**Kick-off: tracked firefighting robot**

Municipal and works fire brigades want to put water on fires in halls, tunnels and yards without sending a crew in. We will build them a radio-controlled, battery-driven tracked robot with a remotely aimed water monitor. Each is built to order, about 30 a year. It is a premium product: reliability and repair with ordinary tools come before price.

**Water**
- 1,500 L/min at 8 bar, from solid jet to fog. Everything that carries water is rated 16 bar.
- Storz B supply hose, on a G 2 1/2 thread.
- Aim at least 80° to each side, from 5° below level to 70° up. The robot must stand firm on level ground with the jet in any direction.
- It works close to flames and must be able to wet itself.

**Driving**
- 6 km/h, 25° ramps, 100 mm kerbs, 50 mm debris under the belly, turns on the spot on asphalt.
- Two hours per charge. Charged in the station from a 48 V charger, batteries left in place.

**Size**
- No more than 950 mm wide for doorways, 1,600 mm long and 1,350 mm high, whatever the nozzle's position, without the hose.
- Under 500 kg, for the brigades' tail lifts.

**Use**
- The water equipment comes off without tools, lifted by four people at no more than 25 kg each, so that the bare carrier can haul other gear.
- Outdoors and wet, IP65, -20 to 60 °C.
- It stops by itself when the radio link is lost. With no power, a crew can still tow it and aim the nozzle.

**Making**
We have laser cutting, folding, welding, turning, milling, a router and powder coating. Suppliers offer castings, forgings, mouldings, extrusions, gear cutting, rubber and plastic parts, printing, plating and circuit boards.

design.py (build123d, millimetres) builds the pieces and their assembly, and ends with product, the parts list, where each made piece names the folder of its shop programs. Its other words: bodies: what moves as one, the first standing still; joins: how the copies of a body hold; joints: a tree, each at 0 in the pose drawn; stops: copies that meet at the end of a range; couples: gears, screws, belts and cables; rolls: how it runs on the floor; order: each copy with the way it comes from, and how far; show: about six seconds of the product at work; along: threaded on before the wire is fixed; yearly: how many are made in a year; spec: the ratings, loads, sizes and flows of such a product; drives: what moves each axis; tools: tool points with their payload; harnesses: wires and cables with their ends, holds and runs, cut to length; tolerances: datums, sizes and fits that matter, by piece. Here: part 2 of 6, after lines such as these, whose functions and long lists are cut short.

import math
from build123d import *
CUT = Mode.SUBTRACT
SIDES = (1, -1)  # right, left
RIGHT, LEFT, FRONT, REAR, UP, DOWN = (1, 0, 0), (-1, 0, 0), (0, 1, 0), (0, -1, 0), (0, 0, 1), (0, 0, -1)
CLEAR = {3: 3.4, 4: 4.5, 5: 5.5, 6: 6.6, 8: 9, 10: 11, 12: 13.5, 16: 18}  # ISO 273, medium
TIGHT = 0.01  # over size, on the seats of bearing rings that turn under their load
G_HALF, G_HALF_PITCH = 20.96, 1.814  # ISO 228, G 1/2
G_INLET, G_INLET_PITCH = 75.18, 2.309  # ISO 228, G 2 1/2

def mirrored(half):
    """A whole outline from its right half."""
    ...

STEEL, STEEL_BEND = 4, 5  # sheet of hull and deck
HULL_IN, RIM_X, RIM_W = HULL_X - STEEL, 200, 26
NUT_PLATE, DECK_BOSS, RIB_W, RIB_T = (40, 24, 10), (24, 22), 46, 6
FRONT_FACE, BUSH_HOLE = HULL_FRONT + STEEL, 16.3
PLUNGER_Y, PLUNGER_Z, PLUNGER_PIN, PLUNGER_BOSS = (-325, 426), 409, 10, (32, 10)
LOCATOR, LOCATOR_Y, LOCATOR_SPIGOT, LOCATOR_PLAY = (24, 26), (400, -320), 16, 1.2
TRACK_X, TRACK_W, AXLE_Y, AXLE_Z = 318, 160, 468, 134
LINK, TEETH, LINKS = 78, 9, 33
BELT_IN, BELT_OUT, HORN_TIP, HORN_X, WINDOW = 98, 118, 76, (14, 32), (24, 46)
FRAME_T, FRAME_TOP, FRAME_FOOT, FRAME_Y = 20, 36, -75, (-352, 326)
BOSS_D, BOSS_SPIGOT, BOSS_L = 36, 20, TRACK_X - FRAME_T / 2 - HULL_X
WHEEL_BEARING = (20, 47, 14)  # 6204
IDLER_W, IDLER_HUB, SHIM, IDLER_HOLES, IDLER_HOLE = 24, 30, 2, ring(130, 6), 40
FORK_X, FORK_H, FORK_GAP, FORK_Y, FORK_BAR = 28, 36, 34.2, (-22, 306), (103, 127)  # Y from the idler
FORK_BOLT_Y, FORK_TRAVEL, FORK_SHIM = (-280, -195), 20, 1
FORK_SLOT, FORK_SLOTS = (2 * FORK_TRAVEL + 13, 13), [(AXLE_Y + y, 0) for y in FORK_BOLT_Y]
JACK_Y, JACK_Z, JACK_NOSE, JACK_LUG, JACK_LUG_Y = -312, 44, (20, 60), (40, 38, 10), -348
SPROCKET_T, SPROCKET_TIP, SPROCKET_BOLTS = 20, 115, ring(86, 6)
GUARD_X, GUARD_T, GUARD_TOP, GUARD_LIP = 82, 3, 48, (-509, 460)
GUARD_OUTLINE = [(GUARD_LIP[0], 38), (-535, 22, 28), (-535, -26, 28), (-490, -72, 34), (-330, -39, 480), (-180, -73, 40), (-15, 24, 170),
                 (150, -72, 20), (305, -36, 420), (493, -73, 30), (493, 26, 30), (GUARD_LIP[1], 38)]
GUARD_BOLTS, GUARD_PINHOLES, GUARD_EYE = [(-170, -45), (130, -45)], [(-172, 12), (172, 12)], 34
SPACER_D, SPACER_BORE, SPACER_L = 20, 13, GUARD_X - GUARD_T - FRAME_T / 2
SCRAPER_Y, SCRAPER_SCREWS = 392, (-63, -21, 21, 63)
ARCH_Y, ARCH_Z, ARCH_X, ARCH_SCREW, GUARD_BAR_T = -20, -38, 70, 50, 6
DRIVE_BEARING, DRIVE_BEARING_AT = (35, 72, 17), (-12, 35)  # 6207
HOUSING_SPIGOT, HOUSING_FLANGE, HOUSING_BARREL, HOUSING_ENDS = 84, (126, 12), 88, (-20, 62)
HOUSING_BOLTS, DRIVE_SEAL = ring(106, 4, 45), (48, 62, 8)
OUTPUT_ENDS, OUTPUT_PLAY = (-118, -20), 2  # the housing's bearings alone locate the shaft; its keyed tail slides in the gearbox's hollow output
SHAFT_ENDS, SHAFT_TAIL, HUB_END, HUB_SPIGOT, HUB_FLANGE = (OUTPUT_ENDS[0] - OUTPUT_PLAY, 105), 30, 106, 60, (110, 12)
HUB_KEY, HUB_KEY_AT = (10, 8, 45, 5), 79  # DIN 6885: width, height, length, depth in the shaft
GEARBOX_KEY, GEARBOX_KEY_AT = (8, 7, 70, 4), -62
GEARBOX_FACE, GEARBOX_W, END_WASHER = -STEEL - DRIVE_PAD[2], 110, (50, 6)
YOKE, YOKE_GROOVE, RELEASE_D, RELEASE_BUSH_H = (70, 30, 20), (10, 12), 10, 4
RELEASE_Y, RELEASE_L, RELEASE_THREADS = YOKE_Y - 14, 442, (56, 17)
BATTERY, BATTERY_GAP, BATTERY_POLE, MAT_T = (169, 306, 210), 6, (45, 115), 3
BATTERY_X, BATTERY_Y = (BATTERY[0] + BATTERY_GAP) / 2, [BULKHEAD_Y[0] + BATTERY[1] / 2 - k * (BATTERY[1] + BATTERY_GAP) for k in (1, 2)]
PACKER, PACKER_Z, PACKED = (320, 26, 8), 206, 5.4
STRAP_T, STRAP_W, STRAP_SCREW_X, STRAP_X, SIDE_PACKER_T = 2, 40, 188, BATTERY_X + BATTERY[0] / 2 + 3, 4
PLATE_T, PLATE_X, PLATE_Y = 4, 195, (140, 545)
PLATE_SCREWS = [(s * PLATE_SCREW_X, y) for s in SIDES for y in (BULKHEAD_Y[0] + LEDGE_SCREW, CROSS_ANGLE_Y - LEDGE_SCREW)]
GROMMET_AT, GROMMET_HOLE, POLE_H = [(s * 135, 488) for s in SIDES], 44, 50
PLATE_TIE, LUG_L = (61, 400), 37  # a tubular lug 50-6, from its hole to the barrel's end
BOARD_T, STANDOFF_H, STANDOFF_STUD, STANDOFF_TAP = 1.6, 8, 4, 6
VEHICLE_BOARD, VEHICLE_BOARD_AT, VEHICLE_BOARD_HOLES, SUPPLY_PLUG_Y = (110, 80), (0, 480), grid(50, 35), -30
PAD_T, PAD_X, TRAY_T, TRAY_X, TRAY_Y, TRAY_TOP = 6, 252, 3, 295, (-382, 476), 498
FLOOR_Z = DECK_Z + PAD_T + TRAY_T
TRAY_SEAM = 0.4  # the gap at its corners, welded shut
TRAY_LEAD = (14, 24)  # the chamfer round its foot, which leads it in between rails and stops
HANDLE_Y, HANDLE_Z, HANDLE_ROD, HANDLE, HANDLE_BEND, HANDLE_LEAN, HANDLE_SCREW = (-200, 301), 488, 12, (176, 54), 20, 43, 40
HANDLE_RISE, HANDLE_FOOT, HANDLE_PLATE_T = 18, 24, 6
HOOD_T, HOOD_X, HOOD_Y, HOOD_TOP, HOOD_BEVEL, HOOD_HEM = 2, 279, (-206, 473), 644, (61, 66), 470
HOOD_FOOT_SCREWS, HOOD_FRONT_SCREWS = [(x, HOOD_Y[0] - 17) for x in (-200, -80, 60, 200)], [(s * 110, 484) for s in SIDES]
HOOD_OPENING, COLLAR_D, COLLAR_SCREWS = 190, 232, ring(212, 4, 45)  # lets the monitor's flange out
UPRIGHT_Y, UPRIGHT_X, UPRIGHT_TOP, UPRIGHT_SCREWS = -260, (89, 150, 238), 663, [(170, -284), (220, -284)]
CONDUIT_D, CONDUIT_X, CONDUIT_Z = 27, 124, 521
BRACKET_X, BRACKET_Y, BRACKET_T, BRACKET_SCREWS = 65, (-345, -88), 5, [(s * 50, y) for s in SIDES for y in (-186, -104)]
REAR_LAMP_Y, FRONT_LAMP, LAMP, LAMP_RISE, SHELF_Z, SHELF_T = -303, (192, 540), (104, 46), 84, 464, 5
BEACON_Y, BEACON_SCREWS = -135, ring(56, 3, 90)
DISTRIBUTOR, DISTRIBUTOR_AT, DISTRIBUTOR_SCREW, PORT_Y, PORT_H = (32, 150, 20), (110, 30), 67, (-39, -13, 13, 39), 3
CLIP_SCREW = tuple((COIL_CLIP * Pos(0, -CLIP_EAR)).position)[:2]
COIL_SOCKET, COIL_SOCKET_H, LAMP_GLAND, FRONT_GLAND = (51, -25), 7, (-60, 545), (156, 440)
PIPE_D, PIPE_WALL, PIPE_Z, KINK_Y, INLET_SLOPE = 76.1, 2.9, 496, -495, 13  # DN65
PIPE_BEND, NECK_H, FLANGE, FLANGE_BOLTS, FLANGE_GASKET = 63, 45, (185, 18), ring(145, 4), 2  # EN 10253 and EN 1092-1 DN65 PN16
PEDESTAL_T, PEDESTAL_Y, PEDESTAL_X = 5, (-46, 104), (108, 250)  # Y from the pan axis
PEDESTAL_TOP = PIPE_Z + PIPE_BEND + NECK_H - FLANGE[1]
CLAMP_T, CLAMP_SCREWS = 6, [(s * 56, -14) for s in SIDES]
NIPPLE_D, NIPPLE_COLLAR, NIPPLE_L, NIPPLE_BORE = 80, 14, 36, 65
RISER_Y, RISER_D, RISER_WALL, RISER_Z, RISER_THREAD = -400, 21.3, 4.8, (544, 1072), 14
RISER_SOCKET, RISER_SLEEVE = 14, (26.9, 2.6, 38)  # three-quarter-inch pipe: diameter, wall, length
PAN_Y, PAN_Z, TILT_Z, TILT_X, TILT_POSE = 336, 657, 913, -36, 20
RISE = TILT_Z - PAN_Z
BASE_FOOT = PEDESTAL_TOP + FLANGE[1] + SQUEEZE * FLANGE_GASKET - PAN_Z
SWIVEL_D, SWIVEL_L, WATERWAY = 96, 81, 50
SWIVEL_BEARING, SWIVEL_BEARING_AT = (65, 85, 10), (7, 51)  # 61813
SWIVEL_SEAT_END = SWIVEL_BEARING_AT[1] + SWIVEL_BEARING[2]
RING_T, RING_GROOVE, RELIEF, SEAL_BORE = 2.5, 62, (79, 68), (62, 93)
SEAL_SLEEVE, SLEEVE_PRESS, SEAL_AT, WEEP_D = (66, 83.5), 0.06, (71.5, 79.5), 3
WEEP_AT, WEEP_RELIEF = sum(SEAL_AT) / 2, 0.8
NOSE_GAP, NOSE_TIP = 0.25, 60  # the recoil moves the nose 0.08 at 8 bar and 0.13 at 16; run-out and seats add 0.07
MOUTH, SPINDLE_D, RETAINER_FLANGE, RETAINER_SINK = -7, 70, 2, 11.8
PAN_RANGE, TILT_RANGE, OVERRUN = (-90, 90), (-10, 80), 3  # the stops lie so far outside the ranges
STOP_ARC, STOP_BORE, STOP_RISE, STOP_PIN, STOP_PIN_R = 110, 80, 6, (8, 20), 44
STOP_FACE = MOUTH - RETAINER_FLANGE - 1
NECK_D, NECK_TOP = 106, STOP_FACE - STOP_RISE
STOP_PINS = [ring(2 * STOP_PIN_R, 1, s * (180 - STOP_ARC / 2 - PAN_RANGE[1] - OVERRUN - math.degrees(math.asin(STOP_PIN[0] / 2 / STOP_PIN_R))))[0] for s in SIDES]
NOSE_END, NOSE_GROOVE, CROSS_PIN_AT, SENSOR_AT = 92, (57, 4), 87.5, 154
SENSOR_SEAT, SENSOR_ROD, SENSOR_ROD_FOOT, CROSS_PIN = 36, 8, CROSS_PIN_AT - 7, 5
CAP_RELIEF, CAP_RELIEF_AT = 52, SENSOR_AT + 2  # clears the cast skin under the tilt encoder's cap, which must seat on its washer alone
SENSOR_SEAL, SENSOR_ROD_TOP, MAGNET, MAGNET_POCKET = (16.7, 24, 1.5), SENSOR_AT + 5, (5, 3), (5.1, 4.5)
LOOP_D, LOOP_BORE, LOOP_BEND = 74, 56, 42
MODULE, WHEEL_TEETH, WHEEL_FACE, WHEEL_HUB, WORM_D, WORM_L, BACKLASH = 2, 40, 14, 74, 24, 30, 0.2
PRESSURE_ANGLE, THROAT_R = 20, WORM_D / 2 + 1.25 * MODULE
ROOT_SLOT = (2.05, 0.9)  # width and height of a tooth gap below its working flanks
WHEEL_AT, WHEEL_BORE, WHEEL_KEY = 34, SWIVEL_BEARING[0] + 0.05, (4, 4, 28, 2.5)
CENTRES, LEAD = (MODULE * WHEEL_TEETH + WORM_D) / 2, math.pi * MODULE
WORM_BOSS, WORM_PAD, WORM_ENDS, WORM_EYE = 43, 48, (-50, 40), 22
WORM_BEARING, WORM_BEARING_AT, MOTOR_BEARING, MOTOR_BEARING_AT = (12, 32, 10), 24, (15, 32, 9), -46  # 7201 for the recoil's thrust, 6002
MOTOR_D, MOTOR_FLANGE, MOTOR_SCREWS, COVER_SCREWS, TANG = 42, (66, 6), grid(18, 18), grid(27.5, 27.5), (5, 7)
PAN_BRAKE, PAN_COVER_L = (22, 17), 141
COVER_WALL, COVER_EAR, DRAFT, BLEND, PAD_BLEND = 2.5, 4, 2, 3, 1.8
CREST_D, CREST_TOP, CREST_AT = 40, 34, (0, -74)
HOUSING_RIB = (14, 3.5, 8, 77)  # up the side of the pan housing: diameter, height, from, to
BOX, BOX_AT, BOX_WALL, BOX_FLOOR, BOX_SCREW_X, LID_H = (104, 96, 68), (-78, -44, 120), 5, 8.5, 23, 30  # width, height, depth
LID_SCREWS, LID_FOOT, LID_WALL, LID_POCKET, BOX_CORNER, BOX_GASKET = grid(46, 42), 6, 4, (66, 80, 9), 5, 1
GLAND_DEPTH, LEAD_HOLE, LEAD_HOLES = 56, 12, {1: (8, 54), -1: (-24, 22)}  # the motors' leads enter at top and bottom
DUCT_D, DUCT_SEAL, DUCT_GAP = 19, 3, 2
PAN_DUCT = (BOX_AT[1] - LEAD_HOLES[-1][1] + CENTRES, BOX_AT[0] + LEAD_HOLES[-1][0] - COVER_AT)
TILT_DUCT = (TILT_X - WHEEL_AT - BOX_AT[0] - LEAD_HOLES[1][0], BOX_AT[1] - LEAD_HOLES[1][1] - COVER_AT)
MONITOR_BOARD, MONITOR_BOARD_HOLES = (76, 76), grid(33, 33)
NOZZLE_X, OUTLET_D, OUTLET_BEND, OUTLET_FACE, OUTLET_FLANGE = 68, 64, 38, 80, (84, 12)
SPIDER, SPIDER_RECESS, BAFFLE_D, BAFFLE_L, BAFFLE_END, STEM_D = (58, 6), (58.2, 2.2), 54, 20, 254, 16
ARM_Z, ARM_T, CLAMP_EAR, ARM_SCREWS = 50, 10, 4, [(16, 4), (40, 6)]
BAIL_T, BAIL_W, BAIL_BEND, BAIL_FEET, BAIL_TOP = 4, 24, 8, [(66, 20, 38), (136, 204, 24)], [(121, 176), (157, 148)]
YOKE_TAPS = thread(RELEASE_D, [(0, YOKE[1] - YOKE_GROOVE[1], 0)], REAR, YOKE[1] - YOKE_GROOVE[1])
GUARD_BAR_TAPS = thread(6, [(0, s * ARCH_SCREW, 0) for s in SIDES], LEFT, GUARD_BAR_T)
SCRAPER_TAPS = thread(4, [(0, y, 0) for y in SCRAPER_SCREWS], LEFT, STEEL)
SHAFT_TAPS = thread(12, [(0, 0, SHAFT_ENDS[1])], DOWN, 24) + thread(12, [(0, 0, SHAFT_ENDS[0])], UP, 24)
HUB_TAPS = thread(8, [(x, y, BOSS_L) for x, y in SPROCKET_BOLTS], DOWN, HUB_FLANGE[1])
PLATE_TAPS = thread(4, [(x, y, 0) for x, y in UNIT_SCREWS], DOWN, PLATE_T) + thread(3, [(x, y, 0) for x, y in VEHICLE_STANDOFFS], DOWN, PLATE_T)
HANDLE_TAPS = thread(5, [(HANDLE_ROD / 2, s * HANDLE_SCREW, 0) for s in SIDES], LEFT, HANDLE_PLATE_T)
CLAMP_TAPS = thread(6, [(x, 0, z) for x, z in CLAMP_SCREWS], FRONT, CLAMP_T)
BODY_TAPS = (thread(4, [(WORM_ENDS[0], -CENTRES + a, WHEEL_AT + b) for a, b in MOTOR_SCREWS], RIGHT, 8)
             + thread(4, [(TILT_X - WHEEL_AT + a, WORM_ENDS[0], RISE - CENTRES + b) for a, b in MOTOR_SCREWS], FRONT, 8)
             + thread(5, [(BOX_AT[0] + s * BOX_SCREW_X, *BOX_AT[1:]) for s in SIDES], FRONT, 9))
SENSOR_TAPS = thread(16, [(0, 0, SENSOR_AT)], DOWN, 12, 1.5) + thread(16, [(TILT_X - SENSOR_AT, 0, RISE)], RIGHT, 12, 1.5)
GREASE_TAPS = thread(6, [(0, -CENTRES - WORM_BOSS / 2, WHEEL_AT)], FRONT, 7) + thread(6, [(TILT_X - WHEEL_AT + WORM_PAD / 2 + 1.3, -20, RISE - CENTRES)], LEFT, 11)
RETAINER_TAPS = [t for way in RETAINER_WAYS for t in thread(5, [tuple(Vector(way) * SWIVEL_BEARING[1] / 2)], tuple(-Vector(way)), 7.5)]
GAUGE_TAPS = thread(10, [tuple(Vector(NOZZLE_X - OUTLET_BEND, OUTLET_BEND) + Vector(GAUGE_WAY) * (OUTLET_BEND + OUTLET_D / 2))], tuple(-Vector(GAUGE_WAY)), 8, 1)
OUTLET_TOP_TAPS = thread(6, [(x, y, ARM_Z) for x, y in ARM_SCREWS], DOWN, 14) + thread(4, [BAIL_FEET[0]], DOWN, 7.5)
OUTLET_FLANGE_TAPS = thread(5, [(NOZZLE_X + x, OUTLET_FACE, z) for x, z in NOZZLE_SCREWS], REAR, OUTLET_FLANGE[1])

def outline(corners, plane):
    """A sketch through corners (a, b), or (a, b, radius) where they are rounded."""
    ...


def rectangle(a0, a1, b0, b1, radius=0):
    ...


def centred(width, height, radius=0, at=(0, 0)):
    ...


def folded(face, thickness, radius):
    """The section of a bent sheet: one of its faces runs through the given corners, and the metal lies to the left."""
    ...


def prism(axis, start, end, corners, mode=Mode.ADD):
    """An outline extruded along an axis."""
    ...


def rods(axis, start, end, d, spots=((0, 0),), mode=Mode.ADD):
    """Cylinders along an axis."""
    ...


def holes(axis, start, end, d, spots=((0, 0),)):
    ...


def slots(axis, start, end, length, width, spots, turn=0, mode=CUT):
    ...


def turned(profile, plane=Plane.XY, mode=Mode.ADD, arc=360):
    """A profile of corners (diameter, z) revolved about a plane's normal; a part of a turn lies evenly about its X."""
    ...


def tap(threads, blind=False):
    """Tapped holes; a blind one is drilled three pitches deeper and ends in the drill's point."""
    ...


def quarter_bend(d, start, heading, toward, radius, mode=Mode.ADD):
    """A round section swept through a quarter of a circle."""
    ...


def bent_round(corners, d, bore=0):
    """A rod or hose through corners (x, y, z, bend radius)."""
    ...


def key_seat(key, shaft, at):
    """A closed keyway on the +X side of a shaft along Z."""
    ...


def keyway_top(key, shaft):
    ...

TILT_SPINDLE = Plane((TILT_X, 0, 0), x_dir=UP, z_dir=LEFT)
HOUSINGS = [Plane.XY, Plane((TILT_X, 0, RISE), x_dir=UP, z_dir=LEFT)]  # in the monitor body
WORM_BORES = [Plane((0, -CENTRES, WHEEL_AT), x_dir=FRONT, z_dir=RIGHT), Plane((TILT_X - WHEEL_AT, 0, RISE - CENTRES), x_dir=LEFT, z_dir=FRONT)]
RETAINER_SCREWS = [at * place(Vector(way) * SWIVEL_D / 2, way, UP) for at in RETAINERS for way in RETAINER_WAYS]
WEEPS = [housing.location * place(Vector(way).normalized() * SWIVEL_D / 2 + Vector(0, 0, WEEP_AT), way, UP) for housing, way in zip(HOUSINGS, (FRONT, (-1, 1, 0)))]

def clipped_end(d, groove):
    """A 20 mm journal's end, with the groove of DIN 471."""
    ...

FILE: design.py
def fork_gaps():
    """The fork's two openings: one for the idler, one for the track frame."""
    gap, slide = FORK_GAP / 2, FRAME_T / 2 + FORK_SHIM
    return [mirrored([(gap, FORK_Y[0] - 20), (gap, FORK_BAR[0], 9)]), mirrored([(slide, FORK_BAR[1], 8.5), (slide, FORK_Y[1] + 20)])]


def make_idler_fork():
    with BuildPart() as fork:
        prism("z", -FORK_H / 2, FORK_H / 2, rectangle(-FORK_X, FORK_X, *FORK_Y))
        for gap in fork_gaps():
            prism("z", -FORK_H / 2, FORK_H / 2, gap, CUT)
        holes("x", -FORK_X, FORK_X, WHEEL_BEARING[0])
        slots("x", -FORK_X, FORK_X, *FORK_SLOT, FORK_SLOTS)
    return fork.part


def make_fork_shim():
    """Dropped in on each side of the track frame; thinner ones make up for a thick plate"""
    with BuildPart() as shim:
        prism("x", -FORK_SHIM / 2, FORK_SHIM / 2, rectangle(FORK_BOLT_Y[0] - 20, FORK_BOLT_Y[1] + 20, -FORK_H / 2, FORK_H / 2 + 10, 3))
        holes("x", -FORK_SHIM, FORK_SHIM, CLEAR[12], [(y, 0) for y in FORK_BOLT_Y])
    return shim.part


def make_jack_lug():
    """Welded on the fork; the jack screw's head pushes it back to tension the belt"""
    width, height, thick = JACK_LUG
    with BuildPart() as lug:
        prism("y", -thick, 0, mirrored([(width / 2, 0), (width / 2 - 6, height, 6)]))
    return lug.part


def make_idler():
    seat, hub, rim = WHEEL_BEARING[1] - 0.02, IDLER_HUB / 2, IDLER_W / 2
    half = [(2 * BELT_IN, rim - 2), (2 * BELT_IN - 4, rim), (70, rim), (64, hub), (seat + 1, hub), (seat, hub - 0.5), (seat, SHIM / 2), (41, SHIM / 2)]
    with BuildPart() as idler:
        turned([*half, *[(d, -z) for d, z in reversed(half)]])
        holes("z", -hub, hub, IDLER_HOLE, IDLER_HOLES)
    return idler.part


def make_idler_axle():
    d = WHEEL_BEARING[0] - 0.02
    with BuildPart() as axle:
        turned([(0, -FORK_X - 5), (26, -FORK_X - 5), (28, -FORK_X - 4), (28, -FORK_X), (d, -FORK_X), *clipped_end(d, FORK_X)])
    return axle.part


def make_sprocket():
    """The belt's cores lie on the root circle, and the teeth reach into the windows between them."""
    tooth = [(BELT_IN - 8, -21), (SPROCKET_TIP, -9, 5), (SPROCKET_TIP, 9, 5), (BELT_IN - 8, 21)]
    with BuildPart() as sprocket:
        with BuildSketch():
            Circle(BELT_IN)
            with PolarLocations(0, TEETH):
                add(outline(tooth, Plane.XY))
        extrude(amount=SPROCKET_T)
        holes("z", 0, SPROCKET_T, HUB_SPIGOT + 0.4)
        holes("z", 0, SPROCKET_T, CLEAR[8], SPROCKET_BOLTS)
    return sprocket.part


def make_sprocket_hub():
    """Its nose bears on the outer bearing and runs in the seal"""
    bore, nose, start, back = DRIVE_BEARING[0], DRIVE_SEAL[0], DRIVE_BEARING_AT[1] + DRIVE_BEARING[2], BOSS_L - HUB_FLANGE[1]
    with BuildPart() as hub:
        turned([(bore, start + 0.5), (bore + 1, start), (nose - 2, start), (nose, start + 2), (nose, back), (HUB_FLANGE[0], back), (HUB_FLANGE[0], BOSS_L), (HUB_SPIGOT, BOSS_L),
                (HUB_SPIGOT, HUB_END - 1), (HUB_SPIGOT - 2, HUB_END), (bore, HUB_END)])
        prism("z", start, HUB_END, rectangle(0, keyway_top(HUB_KEY, bore), -HUB_KEY[0] / 2, HUB_KEY[0] / 2), CUT)
        tap(HUB_TAPS)
    return hub.part


def make_drive_shaft():
    (a, b), seat, (inner, outer) = SHAFT_ENDS, DRIVE_BEARING[0] + TIGHT, DRIVE_BEARING_AT
    tail, end, collar, step = SHAFT_TAIL - 0.02, DRIVE_BEARING[0] - 0.02, inner + DRIVE_BEARING[2], OUTPUT_ENDS[1] + OUTPUT_PLAY
    with BuildPart() as shaft:
        turned([(0, a), (tail - 2, a), (tail, a + 1), (tail, step), (seat - 0.6, step), (seat - 0.6, inner - 2), (seat, inner - 1), (seat, collar), (42, collar),
                (42, outer), (seat, outer), (seat, outer + DRIVE_BEARING[2]), (end, outer + DRIVE_BEARING[2] + 1), (end, b - 1), (end - 2, b), (0, b)])
        key_seat(HUB_KEY, seat, HUB_KEY_AT)
        key_seat(GEARBOX_KEY, SHAFT_TAIL, GEARBOX_KEY_AT)
        tap(SHAFT_TAPS, blind=True)
    return shaft.part


def make_bearing_housing():
    """Its spigot passes the hull's side and centres the gearbox; the flange is bedded in sealant"""
    (a, b), seat, (flange, thick), spigot = HOUSING_ENDS, DRIVE_BEARING[1], HOUSING_FLANGE, HOUSING_SPIGOT - 0.04
    clip, shoulder = DRIVE_BEARING_AT[0] - 0.2, DRIVE_BEARING_AT[1] + DRIVE_BEARING[2]
    with BuildPart() as housing:
        turned([(seat + 2, a), (spigot - 2, a), (spigot, a + 1), (spigot, 0), (flange, 0), (flange, thick), (HOUSING_BARREL, thick), (HOUSING_BARREL, b - 2), (HOUSING_BARREL - 4, b),
                (DRIVE_SEAL[1] + 1, b), (DRIVE_SEAL[1], b - 1), (DRIVE_SEAL[1], shoulder), (seat, shoulder), (seat, clip), (75, clip), (75, clip - 2.65), (seat, clip - 2.65), (seat, a + 1)])
        holes("z", 0, thick, CLEAR[10], HOUSING_BOLTS)
    return housing.part


def make_end_washer():
    with BuildPart() as washer:  # the outer one is bedded in sealant and closes the keyway
        rods("z", 0, END_WASHER[1], END_WASHER[0])
        holes("z", 0, END_WASHER[1], CLEAR[12])
    return washer.part


def make_right_guard():
    """Its outer face is at x = 0."""
    with BuildPart() as guard:
        prism("x", -GUARD_T, 0, GUARD_OUTLINE)
        prism("y", *GUARD_LIP, folded([(0, 30), (0, GUARD_TOP), (-26, GUARD_TOP)], GUARD_T, GUARD_T))
        holes("x", -GUARD_T, 0, GUARD_EYE, [(-AXLE_Y, 0)])
        holes("x", -GUARD_T, 0, CLEAR[12], GUARD_BOLTS)
        holes("x", -GUARD_T, 0, 6, GUARD_PINHOLES)
        holes("x", -GUARD_T, 0, CLEAR[4], [(SCRAPER_Y + y, 0) for y in SCRAPER_SCREWS])
    return guard.part


def make_left_guard():
    with BuildPart() as guard:
        add(make_right_guard())
        mirror(about=Plane.YZ, mode=Mode.REPLACE)
    return guard.part


def make_guard_spacer():
    with BuildPart() as spacer:
        rods("z", 0, SPACER_L, SPACER_D)
        holes("z", 0, SPACER_L, SPACER_BORE)
    return spacer.part


def make_guard_bar():
    """Welded between the two spacers."""
    reach, drop = GUARD_BOLTS[1][0] - ARCH_Y, GUARD_BOLTS[1][1] - ARCH_Z
    with BuildPart() as bar:
        prism("x", -GUARD_BAR_T, 0, mirrored([(reach - 5, drop - 8), (reach - 5, drop + 8), (reach - 30, 14)]))
        holes("x", -GUARD_BAR_T, 0, SPACER_D, [(s * reach, drop) for s in SIDES])
        tap(GUARD_BAR_TAPS)
    return bar.part


def make_arch_plate():
    with BuildPart() as plate:
        prism("y", -75, 75, folded([(-16, -21), (GUARD_T, -21), (GUARD_T, 50)], GUARD_T, GUARD_T))
        fillet(plate.edges().filter_by(Axis.X).group_by(Axis.Z)[-1], 3)
        holes("x", 0, GUARD_T, CLEAR[6], [(s * ARCH_SCREW, 0) for s in SIDES])
    return plate.part


def make_wear_strip():
    """Backs the guard beside the sprocket."""
    with BuildPart() as strip:
        prism("x", -STEEL, 0, centred(144, 18, 3))
        tap(SCRAPER_TAPS)
    return strip.part


# Inside the hull

def make_battery_mat():
    with BuildPart() as mat:
        prism("z", 0, MAT_T, centred(2 * BATTERY_X + BATTERY[0] - 4, BATTERY[1] - 4, 5))
    return mat.part


def make_battery_packer():
    with BuildPart() as packer:
        prism("z", 0, PACKER[2], centred(*PACKER[:2]))
    return packer.part


def make_side_packer():
    with BuildPart() as packer:  # takes up the scatter in a battery's width
        prism("z", 0, SIDE_PACKER_T, centred(STRAP_W - 2, 20))
    return packer.part


def make_battery_spacer():
    with BuildPart() as spacer:  # keeps air between two batteries
        prism("z", -BATTERY_GAP / 2, BATTERY_GAP / 2, centred(120, 18))
    return spacer.part


def make_battery_strap():
    x, top = STRAP_X, MAT_T + BATTERY[2] + PACKED - NUT_PLATE[2]
    with BuildPart() as strap:
        prism("y", -STRAP_W / 2, STRAP_W / 2, folded([(1 - RIM_X, 0), (-x, 0), (-x, top), (x, top), (x, 0), (RIM_X - 1, 0)], STRAP_T, STRAP_T))
        holes("z", 0, STRAP_T, CLEAR[8], [(s * STRAP_SCREW_X, 0) for s in SIDES])
    return strap.part


def make_electronics_plate():
    """Leads the controllers' heat into the hull; its top is at z = 0"""
    with BuildPart() as plate:
        prism("z", -PLATE_T, 0, rectangle(-PLATE_X, PLATE_X, *PLATE_Y, 6))
        holes("z", -PLATE_T, 0, 5, PLATE_SCREWS)
        holes("z", -PLATE_T, 0, GROMMET_HOLE, GROMMET_AT)
        slots("z", -PLATE_T, 0, 10, 4, [(PLATE_TIE[0] + s * 6, PLATE_TIE[1]) for s in SIDES], 90)
        tap(PLATE_TAPS)
    return plate.part


def make_release_yoke():
    """Both brakes' release levers lie in its groove and keep it from turning"""
    (length, depth, height), (gap, deep) = YOKE, YOKE_GROOVE
    with BuildPart() as yoke:
        prism("x", -length / 2, length / 2, rectangle(0, depth, -height / 2, height / 2))
        prism("x", -length / 2, length / 2, rectangle(depth - deep, depth, -gap / 2, gap / 2), CUT)
        tap(YOKE_TAPS)
    return yoke.part


def make_release_rod():
    """For towing without power: twelve turns of its nut on the front plate draw the yoke 18 forward, which swings both levers 8 degrees with 40 N each
    and holds the brakes open. A switch on each brake then bars driving"""
    d, length = RELEASE_D, RELEASE_L
    with BuildPart() as rod:
        turned([(0, 0), (d - 2, 0), (d, 1), (d, length - 1), (d - 2, length), (0, length)])
    return rod.part


def bare_board(size, screws):
    with BuildPart() as board:
        prism("z", 0, BOARD_T, centred(*size))
        holes("z", 0, BOARD_T, 3.2, screws)
    return board.part


def make_vehicle_board():
    with BuildPart() as board:  # with holes for the pegs of its Mega-Fit socket
        add(bare_board(VEHICLE_BOARD, VEHICLE_BOARD_HOLES))
        holes("z", 0, BOARD_T, 3, [(3.2, SUPPLY_PLUG_Y + s * 6.2) for s in SIDES])
    return board.part


def make_monitor_board():
    return bare_board(MONITOR_BOARD, MONITOR_BOARD_HOLES)


# Water module

def make_tray():
    (rear, front), top, short = TRAY_Y, TRAY_TOP - FLOOR_Z, TRAY_T + TRAY_SEAM
    lead, knee, relief = TRAY_LEAD[0], TRAY_LEAD[1] - TRAY_T, TRAY_LEAD[0] + 5

    def section(a, b):
        return folded([(a, top), (a, knee), (a + lead, -TRAY_T), (b - lead, -TRAY_T), (b, knee), (b, top)], TRAY_T, TRAY_T)

    with BuildPart() as tray:
        prism("y", rear + relief, front - relief, section(-TRAY_X, TRAY_X))
        prism("x", relief - TRAY_X, TRAY_X - relief, section(rear, front))
        for x, y in ((-TRAY_X, rear), (TRAY_X - TRAY_T, front - TRAY_T)):  # the walls meet above the corner reliefs
            prism("x", x, x + TRAY_T, rectangle(rear + short, front - short, knee + 5, top))
            prism("y", y, y + TRAY_T, rectangle(-TRAY_X, TRAY_X, knee + 5, top))
        prism("z", -TRAY_T, 0, rectangle(-220, 220, -185, 265, 30), CUT)  # service opening
        slots("y", rear, rear + TRAY_T, 100 + PIPE_D, PIPE_D + 1, [(0, PIPE_Z - FLOOR_Z + 50)], 90)  # the pipe's saddle
        holes("y", rear, rear + TRAY_T, CLEAR[6], [(x, PIPE_Z - FLOOR_Z + z) for x, z in CLAMP_SCREWS])
        holes("y", front - TRAY_T, front, 7.5, [(x, z - FLOOR_Z) for x, z in HOOD_FRONT_SCREWS])
        holes("y", front - TRAY_T, front, 12.3, [(s * FRONT_GLAND[0], FRONT_GLAND[1] - FLOOR_Z) for s in SIDES])
        slots("x", -TRAY_X, TRAY_X, PLUNGER_PIN + 10, PLUNGER_PIN + 4, [(y, PLUNGER_Z - FLOOR_Z) for y in PLUNGER_Y])
        holes("z", -TRAY_T, 0, LOCATOR[0] + LOCATOR_PLAY, [(0, LOCATOR_Y[0])])
        slots("z", -TRAY_T, 0, LOCATOR[0] + 8, LOCATOR[0] + LOCATOR_PLAY, [(0, LOCATOR_Y[1])], 90)
        holes("x", -TRAY_X, TRAY_X, CLEAR[5], [(y + s * HANDLE_SCREW, HANDLE_Z - FLOOR_Z) for y in HANDLE_Y for s in SIDES])
        holes("z", -TRAY_T, 0, 7, HOOD_FOOT_SCREWS + UPRIGHT_SCREWS)
    return tray.part


def make_tray_pad():
    with BuildPart() as pad:
        prism("z", 0, PAD_T, rectangle(-24, 24, TRAY_Y[0] + 15, TRAY_Y[1] - 15, 5))
    return pad.part


def make_pedestal():
    """Carries the monitor's flange and leads the recoil to the tray's sides"""
    (top_x, foot_x), top = PEDESTAL_X, PEDESTAL_TOP - FLOOR_Z - PEDESTAL_T
    with BuildPart() as pedestal:
        prism("y", *PEDESTAL_Y, folded([(-foot_x - 26, 0), (-foot_x + 6, 0), (-top_x, top), (top_x, top), (foot_x - 6, 0), (foot_x + 26, 0)], PEDESTAL_T, PEDESTAL_T + 1))
        slots("z", top, top + PEDESTAL_T, 198, 98, [(0, -50)], 90)
        holes("z", top, top + PEDESTAL_T, CLEAR[16], FLANGE_BOLTS[:3])
    return pedestal.part


def make_lamp_shelf():
    with BuildPart() as shelf:
        prism("z", -SHELF_T, 0, mirrored([(32, TRAY_Y[1] - FRONT_LAMP[1]), (22, 22, 10)]))
        holes("z", -SHELF_T, 0, CLEAR[8])
    return shelf.part


def handle_line():
    """The corners of the handle's centre line: two feet along the tray's wall, and a bow that leans outward."""
    half, rise = HANDLE[0] / 2, HANDLE_RISE
    out, top = HANDLE[1] * math.sin(math.radians(HANDLE_LEAN)), rise + HANDLE[1] * math.cos(math.radians(HANDLE_LEAN))
    return [(0, -half, -HANDLE_FOOT), (0, -half, rise), (out, -half, top), (out, half, top), (0, half, rise), (0, half, -HANDLE_FOOT)]


def make_handle():
    with BuildPart() as handle:
        bent_round([(*p, HANDLE_BEND) for p in handle_line()], HANDLE_ROD)
    return handle.part


def make_handle_plate():
    """Welded between the handle's legs."""
    with BuildPart() as plate:
        prism("x", HANDLE_ROD / 2 - HANDLE_PLATE_T, HANDLE_ROD / 2, centred(HANDLE[0] - HANDLE_ROD, 30, 0, (0, -6)))
        tap(HANDLE_TAPS)
    return plate.part


def hood_section(inset=0):
    """The right half of the hood's section from its hem up, with z = 0 on its top; inset gives the inner face."""
    slope = math.atan2(HOOD_BEVEL[1], HOOD_BEVEL[0])
    return [(HOOD_X - inset, HOOD_HEM - HOOD_TOP), (HOOD_X - inset, -HOOD_BEVEL[1] - inset * math.tan(math.pi / 4 - slope / 2)), (HOOD_X - HOOD_BEVEL[0] - inset * math.tan(slope / 2), -inset)]


def make_hood():
    with BuildPart() as hood:
        prism("y", *HOOD_Y, folded(mirrored(hood_section()), HOOD_T, HOOD_T + 1))
        holes("z", -HOOD_T, 0, HOOD_OPENING, [(0, PAN_Y)])
        holes("z", -HOOD_T, 0, BUSH_HOLE, [COIL_SOCKET])
        holes("z", -HOOD_T, 0, 76, [(0, BEACON_Y)])
        holes("z", -HOOD_T, 0, CLEAR[6], [*BRACKET_SCREWS, CLIP_SCREW, *[(x, PAN_Y + y) for x, y in COLLAR_SCREWS]])
        holes("z", -HOOD_T, 0, CLEAR[5], [(DISTRIBUTOR_AT[0], DISTRIBUTOR_AT[1] + s * DISTRIBUTOR_SCREW) for s in SIDES])
    return hood.part


def make_hood_collar():
    """One of the two halves that close the hood round the monitor's neck"""
    with BuildPart() as collar:
        turned(rectangle(SWIVEL_D + 4, COLLAR_D, 0, HOOD_T))
        holes("z", 0, HOOD_T, CLEAR[6], COLLAR_SCREWS)
        split(bisect_by=Plane.YZ.offset(0.3))
    return collar.part


def hood_wall():
    hem, *corners = hood_section(HOOD_T)
    return mirrored([hem, *[(*p, HOOD_T + 1) for p in corners]])


def make_hood_rear_wall():
    """Stands on the tray's floor astride the feed pipe."""
    foot = FLOOR_Z - HOOD_TOP
    with BuildPart() as wall:
        prism("y", 0, HOOD_T, hood_wall())
        prism("x", HOOD_T - HOOD_X, HOOD_X - HOOD_T, folded([(-28, foot), (HOOD_T, foot), (HOOD_T, HOOD_HEM - HOOD_TOP)], HOOD_T, HOOD_T + 1))
        slots("y", -28, HOOD_T, 400 + PIPE_D + 4, PIPE_D + 4, [(0, PIPE_Z - HOOD_TOP - 200)], 90)
        holes("y", 0, HOOD_T, 25.3, [(CONDUIT_X, CONDUIT_Z - HOOD_TOP)])
        holes("y", 0, HOOD_T, 12.3, [(LAMP_GLAND[0], LAMP_GLAND[1] - HOOD_TOP)])
        holes("z", foot, foot + HOOD_T, 6, [(x, y - HOOD_Y[0]) for x, y in HOOD_FOOT_SCREWS])
    return wall.part


def make_hood_front_wall():
    with BuildPart() as wall:
        prism("y", -HOOD_T, 0, hood_wall())
        holes("y", -HOOD_T, 0, CLEAR[6], [(x, z - HOOD_TOP) for x, z in HOOD_FRONT_SCREWS])
    return wall.part


def make_lamp_bracket():
    """Lies on the hood and carries beacon and rear lamp; its apron hangs astride the feed pipe."""
    (rear, front), pipe = BRACKET_Y, PIPE_Z - HOOD_TOP
    with BuildPart() as bracket:
        prism("x", -BRACKET_X, BRACKET_X, folded([(front, BRACKET_T), (rear, BRACKET_T), (rear, pipe - 20)], BRACKET_T, 10))
        slots("y", rear, rear + BRACKET_T, 102 + PIPE_D, PIPE_D + 2, [(0, pipe - 50)], 90)
        holes("z", 0, BRACKET_T, CLEAR[6], BRACKET_SCREWS)
        holes("z", 0, BRACKET_T, CLEAR[8], [(0, REAR_LAMP_Y)])
        holes("z", 0, BRACKET_T, 20, [(0, BEACON_Y), (0, REAR_LAMP_Y + 42)])
        holes("z", 0, BRACKET_T, CLEAR[5], [(x, BEACON_Y + y) for x, y in BEACON_SCREWS])
    return bracket.part


def make_upright():
    """The red plate on the right, with a hook for the conduit and two keyholes."""
    (hook, left, right), top, rest, gap = UPRIGHT_X, UPRIGHT_TOP - FLOOR_Z, CONDUIT_Z - FLOOR_Z, CONDUIT_D / 2 + 3
    keyholes = [(left + 18, top - 36), (right - 20, top - 36)]
    with BuildPart() as upright:
        prism("x", hook, right, folded([(-38, 0), (STEEL, 0), (STEEL, 40)], STEEL, STEEL_BEND))
        prism("y", 0, STEEL, [(hook, 40), (right, 40), (right, top, 6), (left, top, 6), (left, rest + 52), (CONDUIT_X + gap, rest + 44), (CONDUIT_X + gap, rest - gap, 16),
                              (CONDUIT_X - gap, rest - gap, 16), (CONDUIT_X - gap, rest + 50, 8), (hook, rest + 50, 8)])
        slots("y", 0, STEEL, 22, 6, keyholes, 90)
        holes("y", 0, STEEL, 10, [(x, z - 7) for x, z in keyholes])
        slots("y", 0, STEEL, 16, 5, [(185, rest), (202, rest)], 90)
        holes("y", 0, STEEL, 6, [(left, rest)])
        holes("z", 0, STEEL, CLEAR[5], [(x, y - UPRIGHT_Y) for x, y in UPRIGHT_SCREWS])
    return upright.part


def make_pipe_clamp():
    """Arches over the feed pipe inside the tray's rear wall, and holds it down in its saddle."""
    with BuildPart() as clamp:
        rods("y", 0, CLAMP_T, PIPE_D + 26)
        prism("y", 0, CLAMP_T, rectangle(-70, 70, -60, -26), CUT)
        prism("y", 0, CLAMP_T, rectangle(-70, 70, -26, 2, 3))
        slots("y", 0, CLAMP_T, 100 + PIPE_D, PIPE_D + 1, [(0, -50)], 90)
        tap(CLAMP_TAPS)
    return clamp.part


def make_feed_pipe():
    """Its rear end, at the origin, is mitred to the inlet's slope."""
    with BuildPart() as pipe:
        rods("y", -20, PAN_Y - PIPE_BEND - KINK_Y, PIPE_D)
        holes("y", -20, PAN_Y - KINK_Y, PIPE_D - 2 * PIPE_WALL)
        split(bisect_by=Plane(Rot(90 + INLET_SLOPE, 0, 0)), keep=Keep.BOTTOM)
        holes("z", 0, PIPE_D, 15, [(0, RISER_Y - KINK_Y)])
    return pipe.part


def make_inlet_nipple():
    with BuildPart() as nipple:  # G 2 1/2 to ISO 228
        turned([(NIPPLE_BORE, 0), (NIPPLE_D, 0), (NIPPLE_D, NIPPLE_COLLAR), (71.5, NIPPLE_COLLAR), (71.5, NIPPLE_COLLAR + 5), (G_INLET, NIPPLE_COLLAR + 5),
                (G_INLET, NIPPLE_L - 1.6), (G_INLET - 3.2, NIPPLE_L), (NIPPLE_BORE, NIPPLE_L)])
    return nipple.part


def make_riser():
    """Half-inch pipe, schedule 160, with G 1/2 at its top for the sprinkler."""
    length, bore, run = RISER_Z[1] - RISER_Z[0], RISER_D - 2 * RISER_WALL, RISER_THREAD + 4
    with BuildPart() as riser:
        turned([(bore, 0), (RISER_D, 0), (RISER_D, length - run - 1), (G_HALF, length - run), (G_HALF, length - 1.2), (G_HALF - 2.4, length), (bore, length)])
    return riser.part


def make_riser_sleeve():
    """Stiffens the riser's foot."""
    with BuildPart() as sleeve:
        rods("z", 0, RISER_SLEEVE[2], RISER_SLEEVE[0])
        holes("z", 0, RISER_SLEEVE[2], RISER_SLEEVE[0] - 2 * RISER_SLEEVE[1])
    return sleeve.part

# Monitor

def spindle_profile():
    """A swivel's spindle from its shoulder to its nose: bearing seat, ring groove and two O-ring grooves"""
    seat, nose, (floor, width), ring_end = SWIVEL_BEARING[0], SEAL_BORE[0] - 2 * NOSE_GAP, NOSE_GROOVE, SWIVEL_SEAT_END + RING_T + 0.15
    grooves = [(d, at + s * width / 2) for at in SEAL_AT for d, s in ((nose, -1), (floor, -1), (floor, 1), (nose, 1))]
    return [(SPINDLE_D, STOP_FACE), (SPINDLE_D, SWIVEL_BEARING_AT[0]), (seat, SWIVEL_BEARING_AT[0]), (seat, SWIVEL_SEAT_END), (RING_GROOVE, SWIVEL_SEAT_END), (RING_GROOVE, ring_end), (seat, ring_end),
            (seat, RELIEF[1] - 1.5), (seat - 1, RELIEF[1] - 1), (nose, RELIEF[1] - 1), *grooves, (nose, SEAL_SLEEVE[1]), (NOSE_TIP, SEAL_SLEEVE[1] + 1), (NOSE_TIP, NOSE_END - 0.5),
            (NOSE_TIP - 1, NOSE_END)]


def seal_sleeve_profile():
    bore, d, a, b, half = SEAL_BORE[0], SEAL_SLEEVE[0] + SLEEVE_PRESS, RELIEF[1], SEAL_SLEEVE[1], WEEP_D / 2
    return [(bore + 1.2, a), (d, a), (d, WEEP_AT - half), (d - 1, WEEP_AT - half), (d - 1, WEEP_AT + half), (d, WEEP_AT + half), (d, b - 1), (d - 0.8, b), (bore, b),
            (bore, WEEP_AT + half), (bore + WEEP_RELIEF, WEEP_AT), (bore, WEEP_AT - half), (bore, a + 1.4)]


def make_seal_sleeve():
    """Both O-rings run in its polished bore. What passes the first drains through it to the body's weep hole, and the second keeps the gearing dry.
    It is pressed in with sealant, which also parts it from the aluminium"""
    with BuildPart() as sleeve:
        turned(seal_sleeve_profile())
        for axis in "xy":
            holes(axis, -SWIVEL_D / 2, SWIVEL_D / 2, WEEP_D - 1, [(0, WEEP_AT)])
    return sleeve.part


def make_monitor_base():
    """Flange to EN 1092-1, DN65 PN16, and the spindle of the pan axis."""
    top = BASE_FOOT + FLANGE[1]
    with BuildPart() as base:
        turned([(PIPE_D - 8, BASE_FOOT), (FLANGE[0], BASE_FOOT), (FLANGE[0], top), (NECK_D, top), (NECK_D, NECK_TOP - 1), (NECK_D - 2, NECK_TOP), (SPINDLE_D, NECK_TOP),
                *spindle_profile()[1:], (WATERWAY, NOSE_END), (WATERWAY, BASE_FOOT + 34)])
        holes("z", BASE_FOOT, top, CLEAR[16], FLANGE_BOLTS)
        key_seat(WHEEL_KEY, SWIVEL_BEARING[0], WHEEL_AT)
        holes("x", -40, 40, CROSS_PIN, [(0, CROSS_PIN_AT)])
        for x, y in STOP_PINS:
            turned([(0, 0), (STOP_PIN[0], 0), (STOP_PIN[0], -STOP_PIN[1] - 1), (0, -STOP_PIN[1] - 3.4)], Plane((x, y, STOP_FACE)), CUT)
    return base.part


def retainer_profile():
    """Its nose lies on the bearing, so that the water's thrust leaves the wheel centred on the worm"""
    seat, bore, nose, face = SWIVEL_BEARING[1] - 0.05, SPINDLE_D + 1, SWIVEL_BEARING_AT[0], MOUTH - RETAINER_FLANGE
    return [(bore, face), (STOP_BORE, face), (STOP_BORE, face - STOP_RISE), (SWIVEL_D, face - STOP_RISE), (SWIVEL_D, MOUTH), (seat, MOUTH), (seat, nose - 0.5), (seat - 1, nose),
            (RELIEF[0], nose), (RELIEF[0], nose - 1), (bore, nose - 1)]


def make_swivel_retainer():
    """Holds the bearings in their housing against the water's thrust, 4.8 kN at 16 bar, by six screws from outside; its raised arc is the end stop"""
    face = MOUTH - RETAINER_FLANGE
    with BuildPart() as retainer:
        turned(retainer_profile())
        turned(rectangle(SPINDLE_D, SWIVEL_D + 2, face - STOP_RISE, face), mode=CUT, arc=360 - STOP_ARC)
        tap(RETAINER_TAPS)
    return retainer.part


def loop(d, mode=Mode.ADD):
    """The waterway between the two housings: up, over to the left, up, and back to the middle."""
    run_z, turn_x = SWIVEL_L + LOOP_BEND, TILT_X - SWIVEL_L
    quarter_bend(d, (0, 0, SWIVEL_L), UP, LEFT, LOOP_BEND, mode)
    turned([(0, 0), (d, 0), (d, -turn_x - LOOP_BEND), (0, -turn_x - LOOP_BEND)], Plane((-LOOP_BEND, 0, run_z), x_dir=UP, z_dir=LEFT), mode)
    quarter_bend(d, (turn_x, 0, run_z), LEFT, UP, LOOP_BEND, mode)
    rods("z", run_z + LOOP_BEND, RISE - LOOP_BEND, d, [(turn_x - LOOP_BEND, 0)], mode)
    quarter_bend(d, (turn_x - LOOP_BEND, 0, RISE - LOOP_BEND), UP, RIGHT, LOOP_BEND, mode)


def pan_worm_case(stock):
    """The round-backed case of the pan worm and its square motor pad, drafted from y = 0."""
    (pad, end), back = WORM_ENDS, -CENTRES - WORM_PAD / 2

    def section(size, radius):
        return [(-CENTRES - size / 2, WHEEL_AT - size / 2, radius), (0, WHEEL_AT - size / 2 - 2), (0, WHEEL_AT + size / 2 + 2), (-CENTRES - size / 2, WHEEL_AT + size / 2, radius)]

    with BuildPart() as case:
        prism("x", pad - 2 * stock, pad + 18, section(WORM_PAD, 6))
        prism("z", 0, SWIVEL_L, [(pad - 1.4 * stock, 0), (pad - 0.7 * stock, back), (pad + 15, back), (pad + 17, 0)], Mode.INTERSECT)
        prism("x", pad + 12, end + 2, section(WORM_BOSS, WORM_BOSS / 2))
        prism("z", 0, SWIVEL_L, [(end + 1.5, 0), (end - 1, back), (end + 3, back), (end + 3, 0)], CUT)
        fillet(case.faces().sort_by(Axis.X)[-1].edges().sort_by(Axis.Y)[:-1], 5)
    return case.part


def monitor_body_casting(stock=0):
    """The body's outside, parted at y = 0, with stock on the faces that are machined."""
    slope, (pad, end), tilt_worm = math.tan(math.radians(DRAFT)), WORM_ENDS, WORM_BORES[1]
    with BuildPart() as body:
        loop(LOOP_D)
        for housing in HOUSINGS:
            turned([(0, MOUTH - 3 * stock), (SWIVEL_D, MOUTH - stock), (SWIVEL_D, SWIVEL_L - 2, 3), (LOOP_D, SWIVEL_L), (0, SWIVEL_L)], housing)
            turned([(0, SWIVEL_L + 35), (36, SWIVEL_L + 35), (32, SENSOR_AT), *([(32 - stock / 10, SENSOR_AT + stock)] if stock else []), (0, SENSOR_AT + 1.3 * stock)], housing)
        add(pan_worm_case(stock))
        fillet(body.edges(Select.NEW), PAD_BLEND)
        wide = WORM_PAD + 2 * slope * -pad
        loft([outline(centred(wide - 2 * slope * h, wide - 2 * slope * h, 6), tilt_worm.offset(-h)) for h in (0, stock - pad)])
        fillet(body.edges(Select.NEW), PAD_BLEND)
        turned([(0, 0), (WORM_BOSS + 2 * slope * end, 0), (WORM_BOSS, end, 4), (0, end)], tilt_worm)
        for s in SIDES:  # the control box's feet
            turned([(0, 20), (22, 20), (18 - stock / 6, stock - BOX_AT[1]), (0, stock - BOX_AT[1])], Plane((BOX_AT[0] + s * BOX_SCREW_X, 0, BOX_AT[2]), z_dir=REAR))
            fillet(body.edges(Select.NEW), BLEND)
        necks = [housing.offset(SWIVEL_L).origin for housing in HOUSINGS]
        fillet([min(body.edges().filter_by(GeomType.CIRCLE), key=lambda edge: (edge.arc_center - neck).length) for neck in necks], BLEND)
        d, high, a, b = HOUSING_RIB
        turned([(0, a), (d, a + 2, 5), (d, b - 2, 5), (0, b)], Plane(((SWIVEL_D - d) / 2 + high, 0, 0)))
    return body.part


def swivel_bore():
    """A housing's bores from its mouth: bearing seat, relief, the seal sleeve's seat and the room for the nose"""
    seat = SWIVEL_BEARING[1]
    return [(0, MOUTH), (seat + 1.6, MOUTH), (seat, MOUTH + 0.8), (seat, SWIVEL_SEAT_END), (RELIEF[0], SWIVEL_SEAT_END), RELIEF, (SEAL_SLEEVE[0] + 1, RELIEF[1]),
            (SEAL_SLEEVE[0], RELIEF[1] + 0.5), SEAL_SLEEVE, (SEAL_BORE[0], SEAL_SLEEVE[1]), SEAL_BORE, (0, SEAL_BORE[1])]


def make_monitor_body():
    """One casting holds the pan housing, the looped waterway, the tilt housing and both worm bores."""
    shoulder = WORM_BEARING_AT + WORM_BEARING[2]
    with BuildPart() as body:
        add(monitor_body_casting())
        loop(LOOP_BORE, CUT)
        for housing, worm in zip(HOUSINGS, WORM_BORES):
            turned(swivel_bore(), housing, CUT)
            turned([(0, SWIVEL_L + 35), (14.5, SWIVEL_L + 35), (14.5, SENSOR_AT), (SENSOR_SEAT, SENSOR_AT), (SENSOR_SEAT, SENSOR_AT + 9), (0, SENSOR_AT + 9)], housing, CUT)
            turned([(0, WORM_ENDS[0]), (WORM_BEARING[1], WORM_ENDS[0]), (WORM_BEARING[1], shoulder), (WORM_EYE, shoulder), (WORM_EYE, WORM_ENDS[1] + 1), (0, WORM_ENDS[1] + 1)], worm, CUT)
        turned(rectangle(0, CAP_RELIEF, CAP_RELIEF_AT, SENSOR_AT + 9), HOUSINGS[1], CUT)
        for screw in RETAINER_SCREWS:
            turned([(0, 0), (RETAINER_SINK, 0), (CLEAR[5], (CLEAR[5] - RETAINER_SINK) / 2), (CLEAR[5], -7), (0, -7)], Plane(screw), CUT)
        for weep in WEEPS:
            turned(rectangle(0, WEEP_D, (SEAL_BORE[0] - SWIVEL_D) / 2, 1), Plane(weep), CUT)
        tap(SENSOR_TAPS + GREASE_TAPS)
        tap(BODY_TAPS, blind=True)
    return body.part


def outlet_casting(stock=0):
    """The outlet without its spindle, parted at z = 0, with stock on the faces that are machined."""
    bend_x, (flange, thick) = NOZZLE_X - OUTLET_BEND, OUTLET_FLANGE
    axis, face = Plane((TILT_X, 0, 0), x_dir=FRONT, z_dir=LEFT), STOP_FACE + 1.2 * stock
    with BuildPart() as outlet:
        turned([(0, face), (76, face), (76, STOP_FACE - 12), (OUTLET_D, TILT_X - bend_x), (0, TILT_X - bend_x)], axis)
        turned([(76, face), (SWIVEL_D - 2, STOP_FACE + stock), (SWIVEL_D - 2, STOP_FACE - 7, PAD_BLEND), (76, STOP_FACE - 12)], axis,
               arc=360 - STOP_ARC - (TILT_RANGE[1] - TILT_RANGE[0]) - 2 * OVERRUN)  # the stop rib
        quarter_bend(OUTLET_D, (bend_x, 0, 0), RIGHT, FRONT, OUTLET_BEND)
        turned([(0, OUTLET_BEND), (OUTLET_D, OUTLET_BEND), (OUTLET_D, OUTLET_FACE - thick, PAD_BLEND), (flange, OUTLET_FACE - thick + 1), (flange, OUTLET_FACE + stock), (0, OUTLET_FACE + 1.5 * stock)],
               Plane((NOZZLE_X, 0, 0), x_dir=LEFT, z_dir=FRONT))
        for x, y, top in [*[(*p, ARM_Z) for p in ARM_SCREWS], BAIL_FEET[0]]:
            turned([(0, 15), (16 + (top - 15) / 10, 15), (16 - stock / 10, top + stock), (0, top + stock)], Plane((x, y, 0)))
            fillet(outlet.edges(Select.NEW), PAD_BLEND)
    return outlet.part


def outlet_waterway(mode=CUT):
    rods("x", TILT_X - NOSE_END, NOZZLE_X - OUTLET_BEND, WATERWAY, mode=mode)
    quarter_bend(WATERWAY, (NOZZLE_X - OUTLET_BEND, 0, 0), RIGHT, FRONT, OUTLET_BEND, mode)
    rods("y", OUTLET_BEND, OUTLET_FACE, WATERWAY, [(NOZZLE_X, 0)], mode)


def make_outlet_elbow():
    """The tilt link: spindle, elbow and the nozzle's flange."""
    with BuildPart() as elbow:
        add(outlet_casting())
        turned([(0, STOP_FACE), *spindle_profile(), (0, NOSE_END)], TILT_SPINDLE)
        outlet_waterway()
        holes("y", OUTLET_FACE - SPIDER_RECESS[1], OUTLET_FACE, SPIDER_RECESS[0], [(NOZZLE_X, 0)])
        slots("z", SWIVEL_BEARING[0] / 2 - WHEEL_KEY[3], 40, WHEEL_KEY[2], WHEEL_KEY[0], [(TILT_X - WHEEL_AT, 0)])
        holes("z", -40, 40, CROSS_PIN, [(TILT_X - CROSS_PIN_AT, 0)])
        tap(OUTLET_FLANGE_TAPS + GAUGE_TAPS)
        tap(OUTLET_TOP_TAPS, blind=True)
    return elbow.part


def throat(z):
    """The radius of the wheel's roots, which rise round the worm, so far from its middle."""
    return CENTRES - math.sqrt(THROAT_R ** 2 - z ** 2)


def wheel_flank(radius, z, side, gap=0):
    """A point on the side of a tooth gap, where the worm's flank touches it; gap 0 lies on +X."""
    pitch, slope, rise = MODULE * WHEEL_TEETH / 2, math.tan(math.radians(PRESSURE_ANGLE)), LEAD / (2 * math.pi)
    height = WORM_D / 2
    for _ in range(8):  # the flanks' common normal passes through the pitch point
        r = math.hypot(height, z)
        pressure = math.atan(slope * height / r + side * rise * z / r ** 2)
        action = math.sqrt(max(radius ** 2 - (pitch * math.cos(pressure)) ** 2, 0)) - pitch * math.sin(pressure)
        height = WORM_D / 2 - action * math.sin(pressure)
    across_thread = side * (LEAD / 4 + BACKLASH / 2 + (WORM_D / 2 - math.hypot(height, z)) * slope) + rise * math.atan2(z, height)
    contact = -side * action * math.cos(pressure)
    angle = math.atan2(contact, CENTRES - height) - (contact - across_thread) / pitch + 2 * math.pi * gap / WHEEL_TEETH
    return radius * math.cos(angle), radius * math.sin(angle)


def wheel_root(z, side, gap=0):
    """A corner of a tooth gap's floor; side 0 gives its middle."""
    x, y = (sum(pair) for pair in zip(*[wheel_flank(throat(z) + ROOT_SLOT[1], z, s, gap) for s in SIDES]))
    angle = math.atan2(y, x) + side * ROOT_SLOT[0] / 2 / throat(z)
    return throat(z) * math.cos(angle), throat(z) * math.sin(angle)


def wheel_teeth(z):
    """A section of the worm wheel, with a tooth on +X in its middle."""
    foot, tip = throat(z) + ROOT_SLOT[1], MODULE * (WHEEL_TEETH / 2 + 1)
    with BuildSketch(Plane.XY.offset(z)) as section:
        with BuildLine():
            for gap in (k + 0.5 for k in range(WHEEL_TEETH)):
                for side in SIDES:
                    Line(wheel_root(z, side, gap), wheel_flank(foot, z, side, gap))
                    ThreePointArc(*[wheel_flank(r, z, side, gap) for r in (foot, (foot + tip) / 2, tip)])
                Line(wheel_root(z, -1, gap), wheel_root(z, 1, gap))
                Line(wheel_flank(tip, z, 1, gap), wheel_flank(tip, z, -1, gap + 1))
        make_face()
    return section.sketch


def make_worm_wheel():
    """Its hub spaces the two swivel bearings; the teeth are throated, and bear on the worm along lines: 350 MPa under the recoil"""
    bore, half = WHEEL_BORE, SWIVEL_BEARING_AT[1] - WHEEL_AT
    with BuildPart() as wheel:
        loft([wheel_teeth(k * WHEEL_FACE / 4) for k in range(-2, 3)])
        rods("z", -half, half, WHEEL_HUB)
        turned([(0, -half), (bore + 1, -half), (bore, 0.5 - half), (bore, half - 0.5), (bore + 1, half), (0, half)], mode=CUT)
        prism("z", -half, half, rectangle(0, keyway_top(WHEEL_KEY, SWIVEL_BEARING[0]), -WHEEL_KEY[0] / 2, WHEEL_KEY[0] / 2), CUT)
    return wheel.part


def worm_profile():
    """Motor journal, neck, thread blank, neck, far journal, and the M10 stub for the hand nut."""
    a, b, tip, half = MOTOR_BEARING_AT, WORM_BEARING_AT, WORM_D + 2 * MODULE, WORM_L / 2
    near, far, stub = MOTOR_BEARING[0] + TIGHT, WORM_BEARING[0] + TIGHT, b + WORM_BEARING[2] - 0.5
    return [(0, a), (near - 1, a), (near, a + 0.5), (near, a + MOTOR_BEARING[2]), (18, a + MOTOR_BEARING[2]), (18, -half), (tip - 4, -half), (tip, 2 - half), (tip, half - 2), (tip - 4, half),
            (18, half), (18, b), (far, b), (far, stub - 0.5), (far - 1, stub), (7.7, stub), (7.7, stub + 3), (10, stub + 3), (10, stub + 13), (8, stub + 14), (0, stub + 14)]


def make_worm():
    """Single start, right hand; it locks itself at rest, and the pan motor's brake holds it against the recoil"""
    root, slope, end = WORM_D / 2 - 1.25 * MODULE, math.tan(math.radians(20)), worm_profile()[-1][1]
    floor, height = LEAD / 4 - 1.25 * MODULE * slope, 2.25 * MODULE + 0.3
    with BuildPart() as groove:
        with BuildLine() as helix:
            Helix(LEAD, LEAD, root)
        sweep(outline([(root, -floor), (root + height, -floor - height * slope), (root + height, floor + height * slope), (root, floor)], Plane.XZ), helix.line, is_frenet=True)
    with BuildPart() as worm:
        turned(worm_profile(), Plane.XY.rotated((0, 0, 90)))
        for k in range(-3, 3):
            with Locations((0, 0, k * LEAD)):
                add(groove.part, mode=CUT)
        turned([(0, end), (2.9, end), (0, end - 2.5)], mode=CUT)  # centre hole
        prism("z", MOTOR_BEARING_AT, MOTOR_BEARING_AT + TANG[1], centred(20, TANG[0]), CUT)  # takes the motor's tang
    return worm.part


def make_sensor_rod():
    """Pinned in the spindle's nose and guided in the encoder's bush; the magnet lies under epoxy in the pocket of its tip"""
    (pocket, depth), top = MAGNET_POCKET, SENSOR_ROD_TOP
    with BuildPart() as rod:
        turned([(0, SENSOR_ROD_FOOT), (SENSOR_ROD, SENSOR_ROD_FOOT), (SENSOR_ROD, top - 0.5), (SENSOR_ROD - 1, top), (pocket, top), (pocket, top - depth), (0, top - depth - 0.3 * pocket)])
        holes("x", -SENSOR_ROD, SENSOR_ROD, CROSS_PIN - 2 * TIGHT, [(0, CROSS_PIN_AT)])
    return rod.part


def make_pan_cover():
    """A bullet over the pan motor, with a duct up to the control box. It stands on z = 0 and reaches down."""
    d, duct = MOTOR_FLANGE[0] - 2, [(PAN_DUCT[0], PAN_DUCT[1])]
    with BuildPart() as cover:
        prism("z", -COVER_EAR, 0, centred(MOTOR_FLANGE[0], MOTOR_FLANGE[0], 5))
        turned([(0, 0), (d, 0), (d, -78, 60), (d - 24, -PAN_COVER_L, 16), (0, -PAN_COVER_L)])
        rods("y", 0, BOX_AT[2] - BOX[1] / 2 - WHEEL_AT - DUCT_GAP, DUCT_D, duct)
        turned([(0, 0), (d - 2 * COVER_WALL, 0), (d - 2 * COVER_WALL, -78, 58), (d - 28, COVER_WALL - PAN_COVER_L, 14), (0, COVER_WALL - PAN_COVER_L)], mode=CUT)
        holes("y", COVER_WALL, 50, LEAD_HOLE + 2, duct)
        holes("z", -COVER_EAR, 0, CLEAR[4], COVER_SCREWS)
    return cover.part


def tilt_case(wall):
    """The tilt cover's body, or with a wall the room in it."""
    r = MOTOR_FLANGE[0] / 2 - 1 - wall
    with BuildPart() as case:
        prism("y", 2 - r, r - 2, rectangle(1 - r, 66 - wall, wall - 114, -16 - wall, 24 - wall))
        fillet(case.edges().filter_by(Axis.Y, reverse=True), 16 - wall)
        turned([(0, 0), (2 * r, 0), (2 * r, -40, 20), (2 * r - 14, -70), (0, -70)])
        if wall:
            holes("z", -120, 0, 9 + 2 * wall, COVER_SCREWS)
    return case.part


def make_tilt_cover():
    """A flat, rounded case over the tilt motor, with a low crest, a neck down to the control box and grooves for the screwdriver."""
    floor = BOX_AT[2] + BOX[1] / 2 - RISE + CENTRES + DUCT_GAP
    with BuildPart() as cover:
        add(tilt_case(0))
        prism("z", -COVER_EAR, 0, centred(MOTOR_FLANGE[0], MOTOR_FLANGE[0], 5))
        rods("y", floor, -20, 36, [TILT_DUCT])
        turned([(0, 28), (CREST_D, 28), (CREST_D - 4, CREST_TOP, 3), (0, CREST_TOP)], Plane((CREST_AT[0], 0, CREST_AT[1]), z_dir=FRONT))
        add(tilt_case(COVER_WALL), mode=CUT)
        holes("y", floor, -20, LEAD_HOLE + 2, [TILT_DUCT])
        holes("z", -120, -COVER_EAR, 9, COVER_SCREWS)
        holes("z", -COVER_EAR, 0, CLEAR[4], COVER_SCREWS)
    return cover.part


def make_cover_gasket():
    with BuildPart() as gasket:
        prism("z", -BOX_GASKET, 0, centred(MOTOR_FLANGE[0], MOTOR_FLANGE[0], 5))
        holes("z", -BOX_GASKET, 0, MOTOR_FLANGE[0] - 2 - 2 * COVER_WALL)
        holes("z", -BOX_GASKET, 0, CLEAR[4], COVER_SCREWS)
    return gasket.part


def make_duct_seal():
    with BuildPart() as seal:  # between a motor cover's duct and the control box
        rods("z", 0, DUCT_SEAL, DUCT_D)
        holes("z", 0, DUCT_SEAL, LEAD_HOLE)
    return seal.part
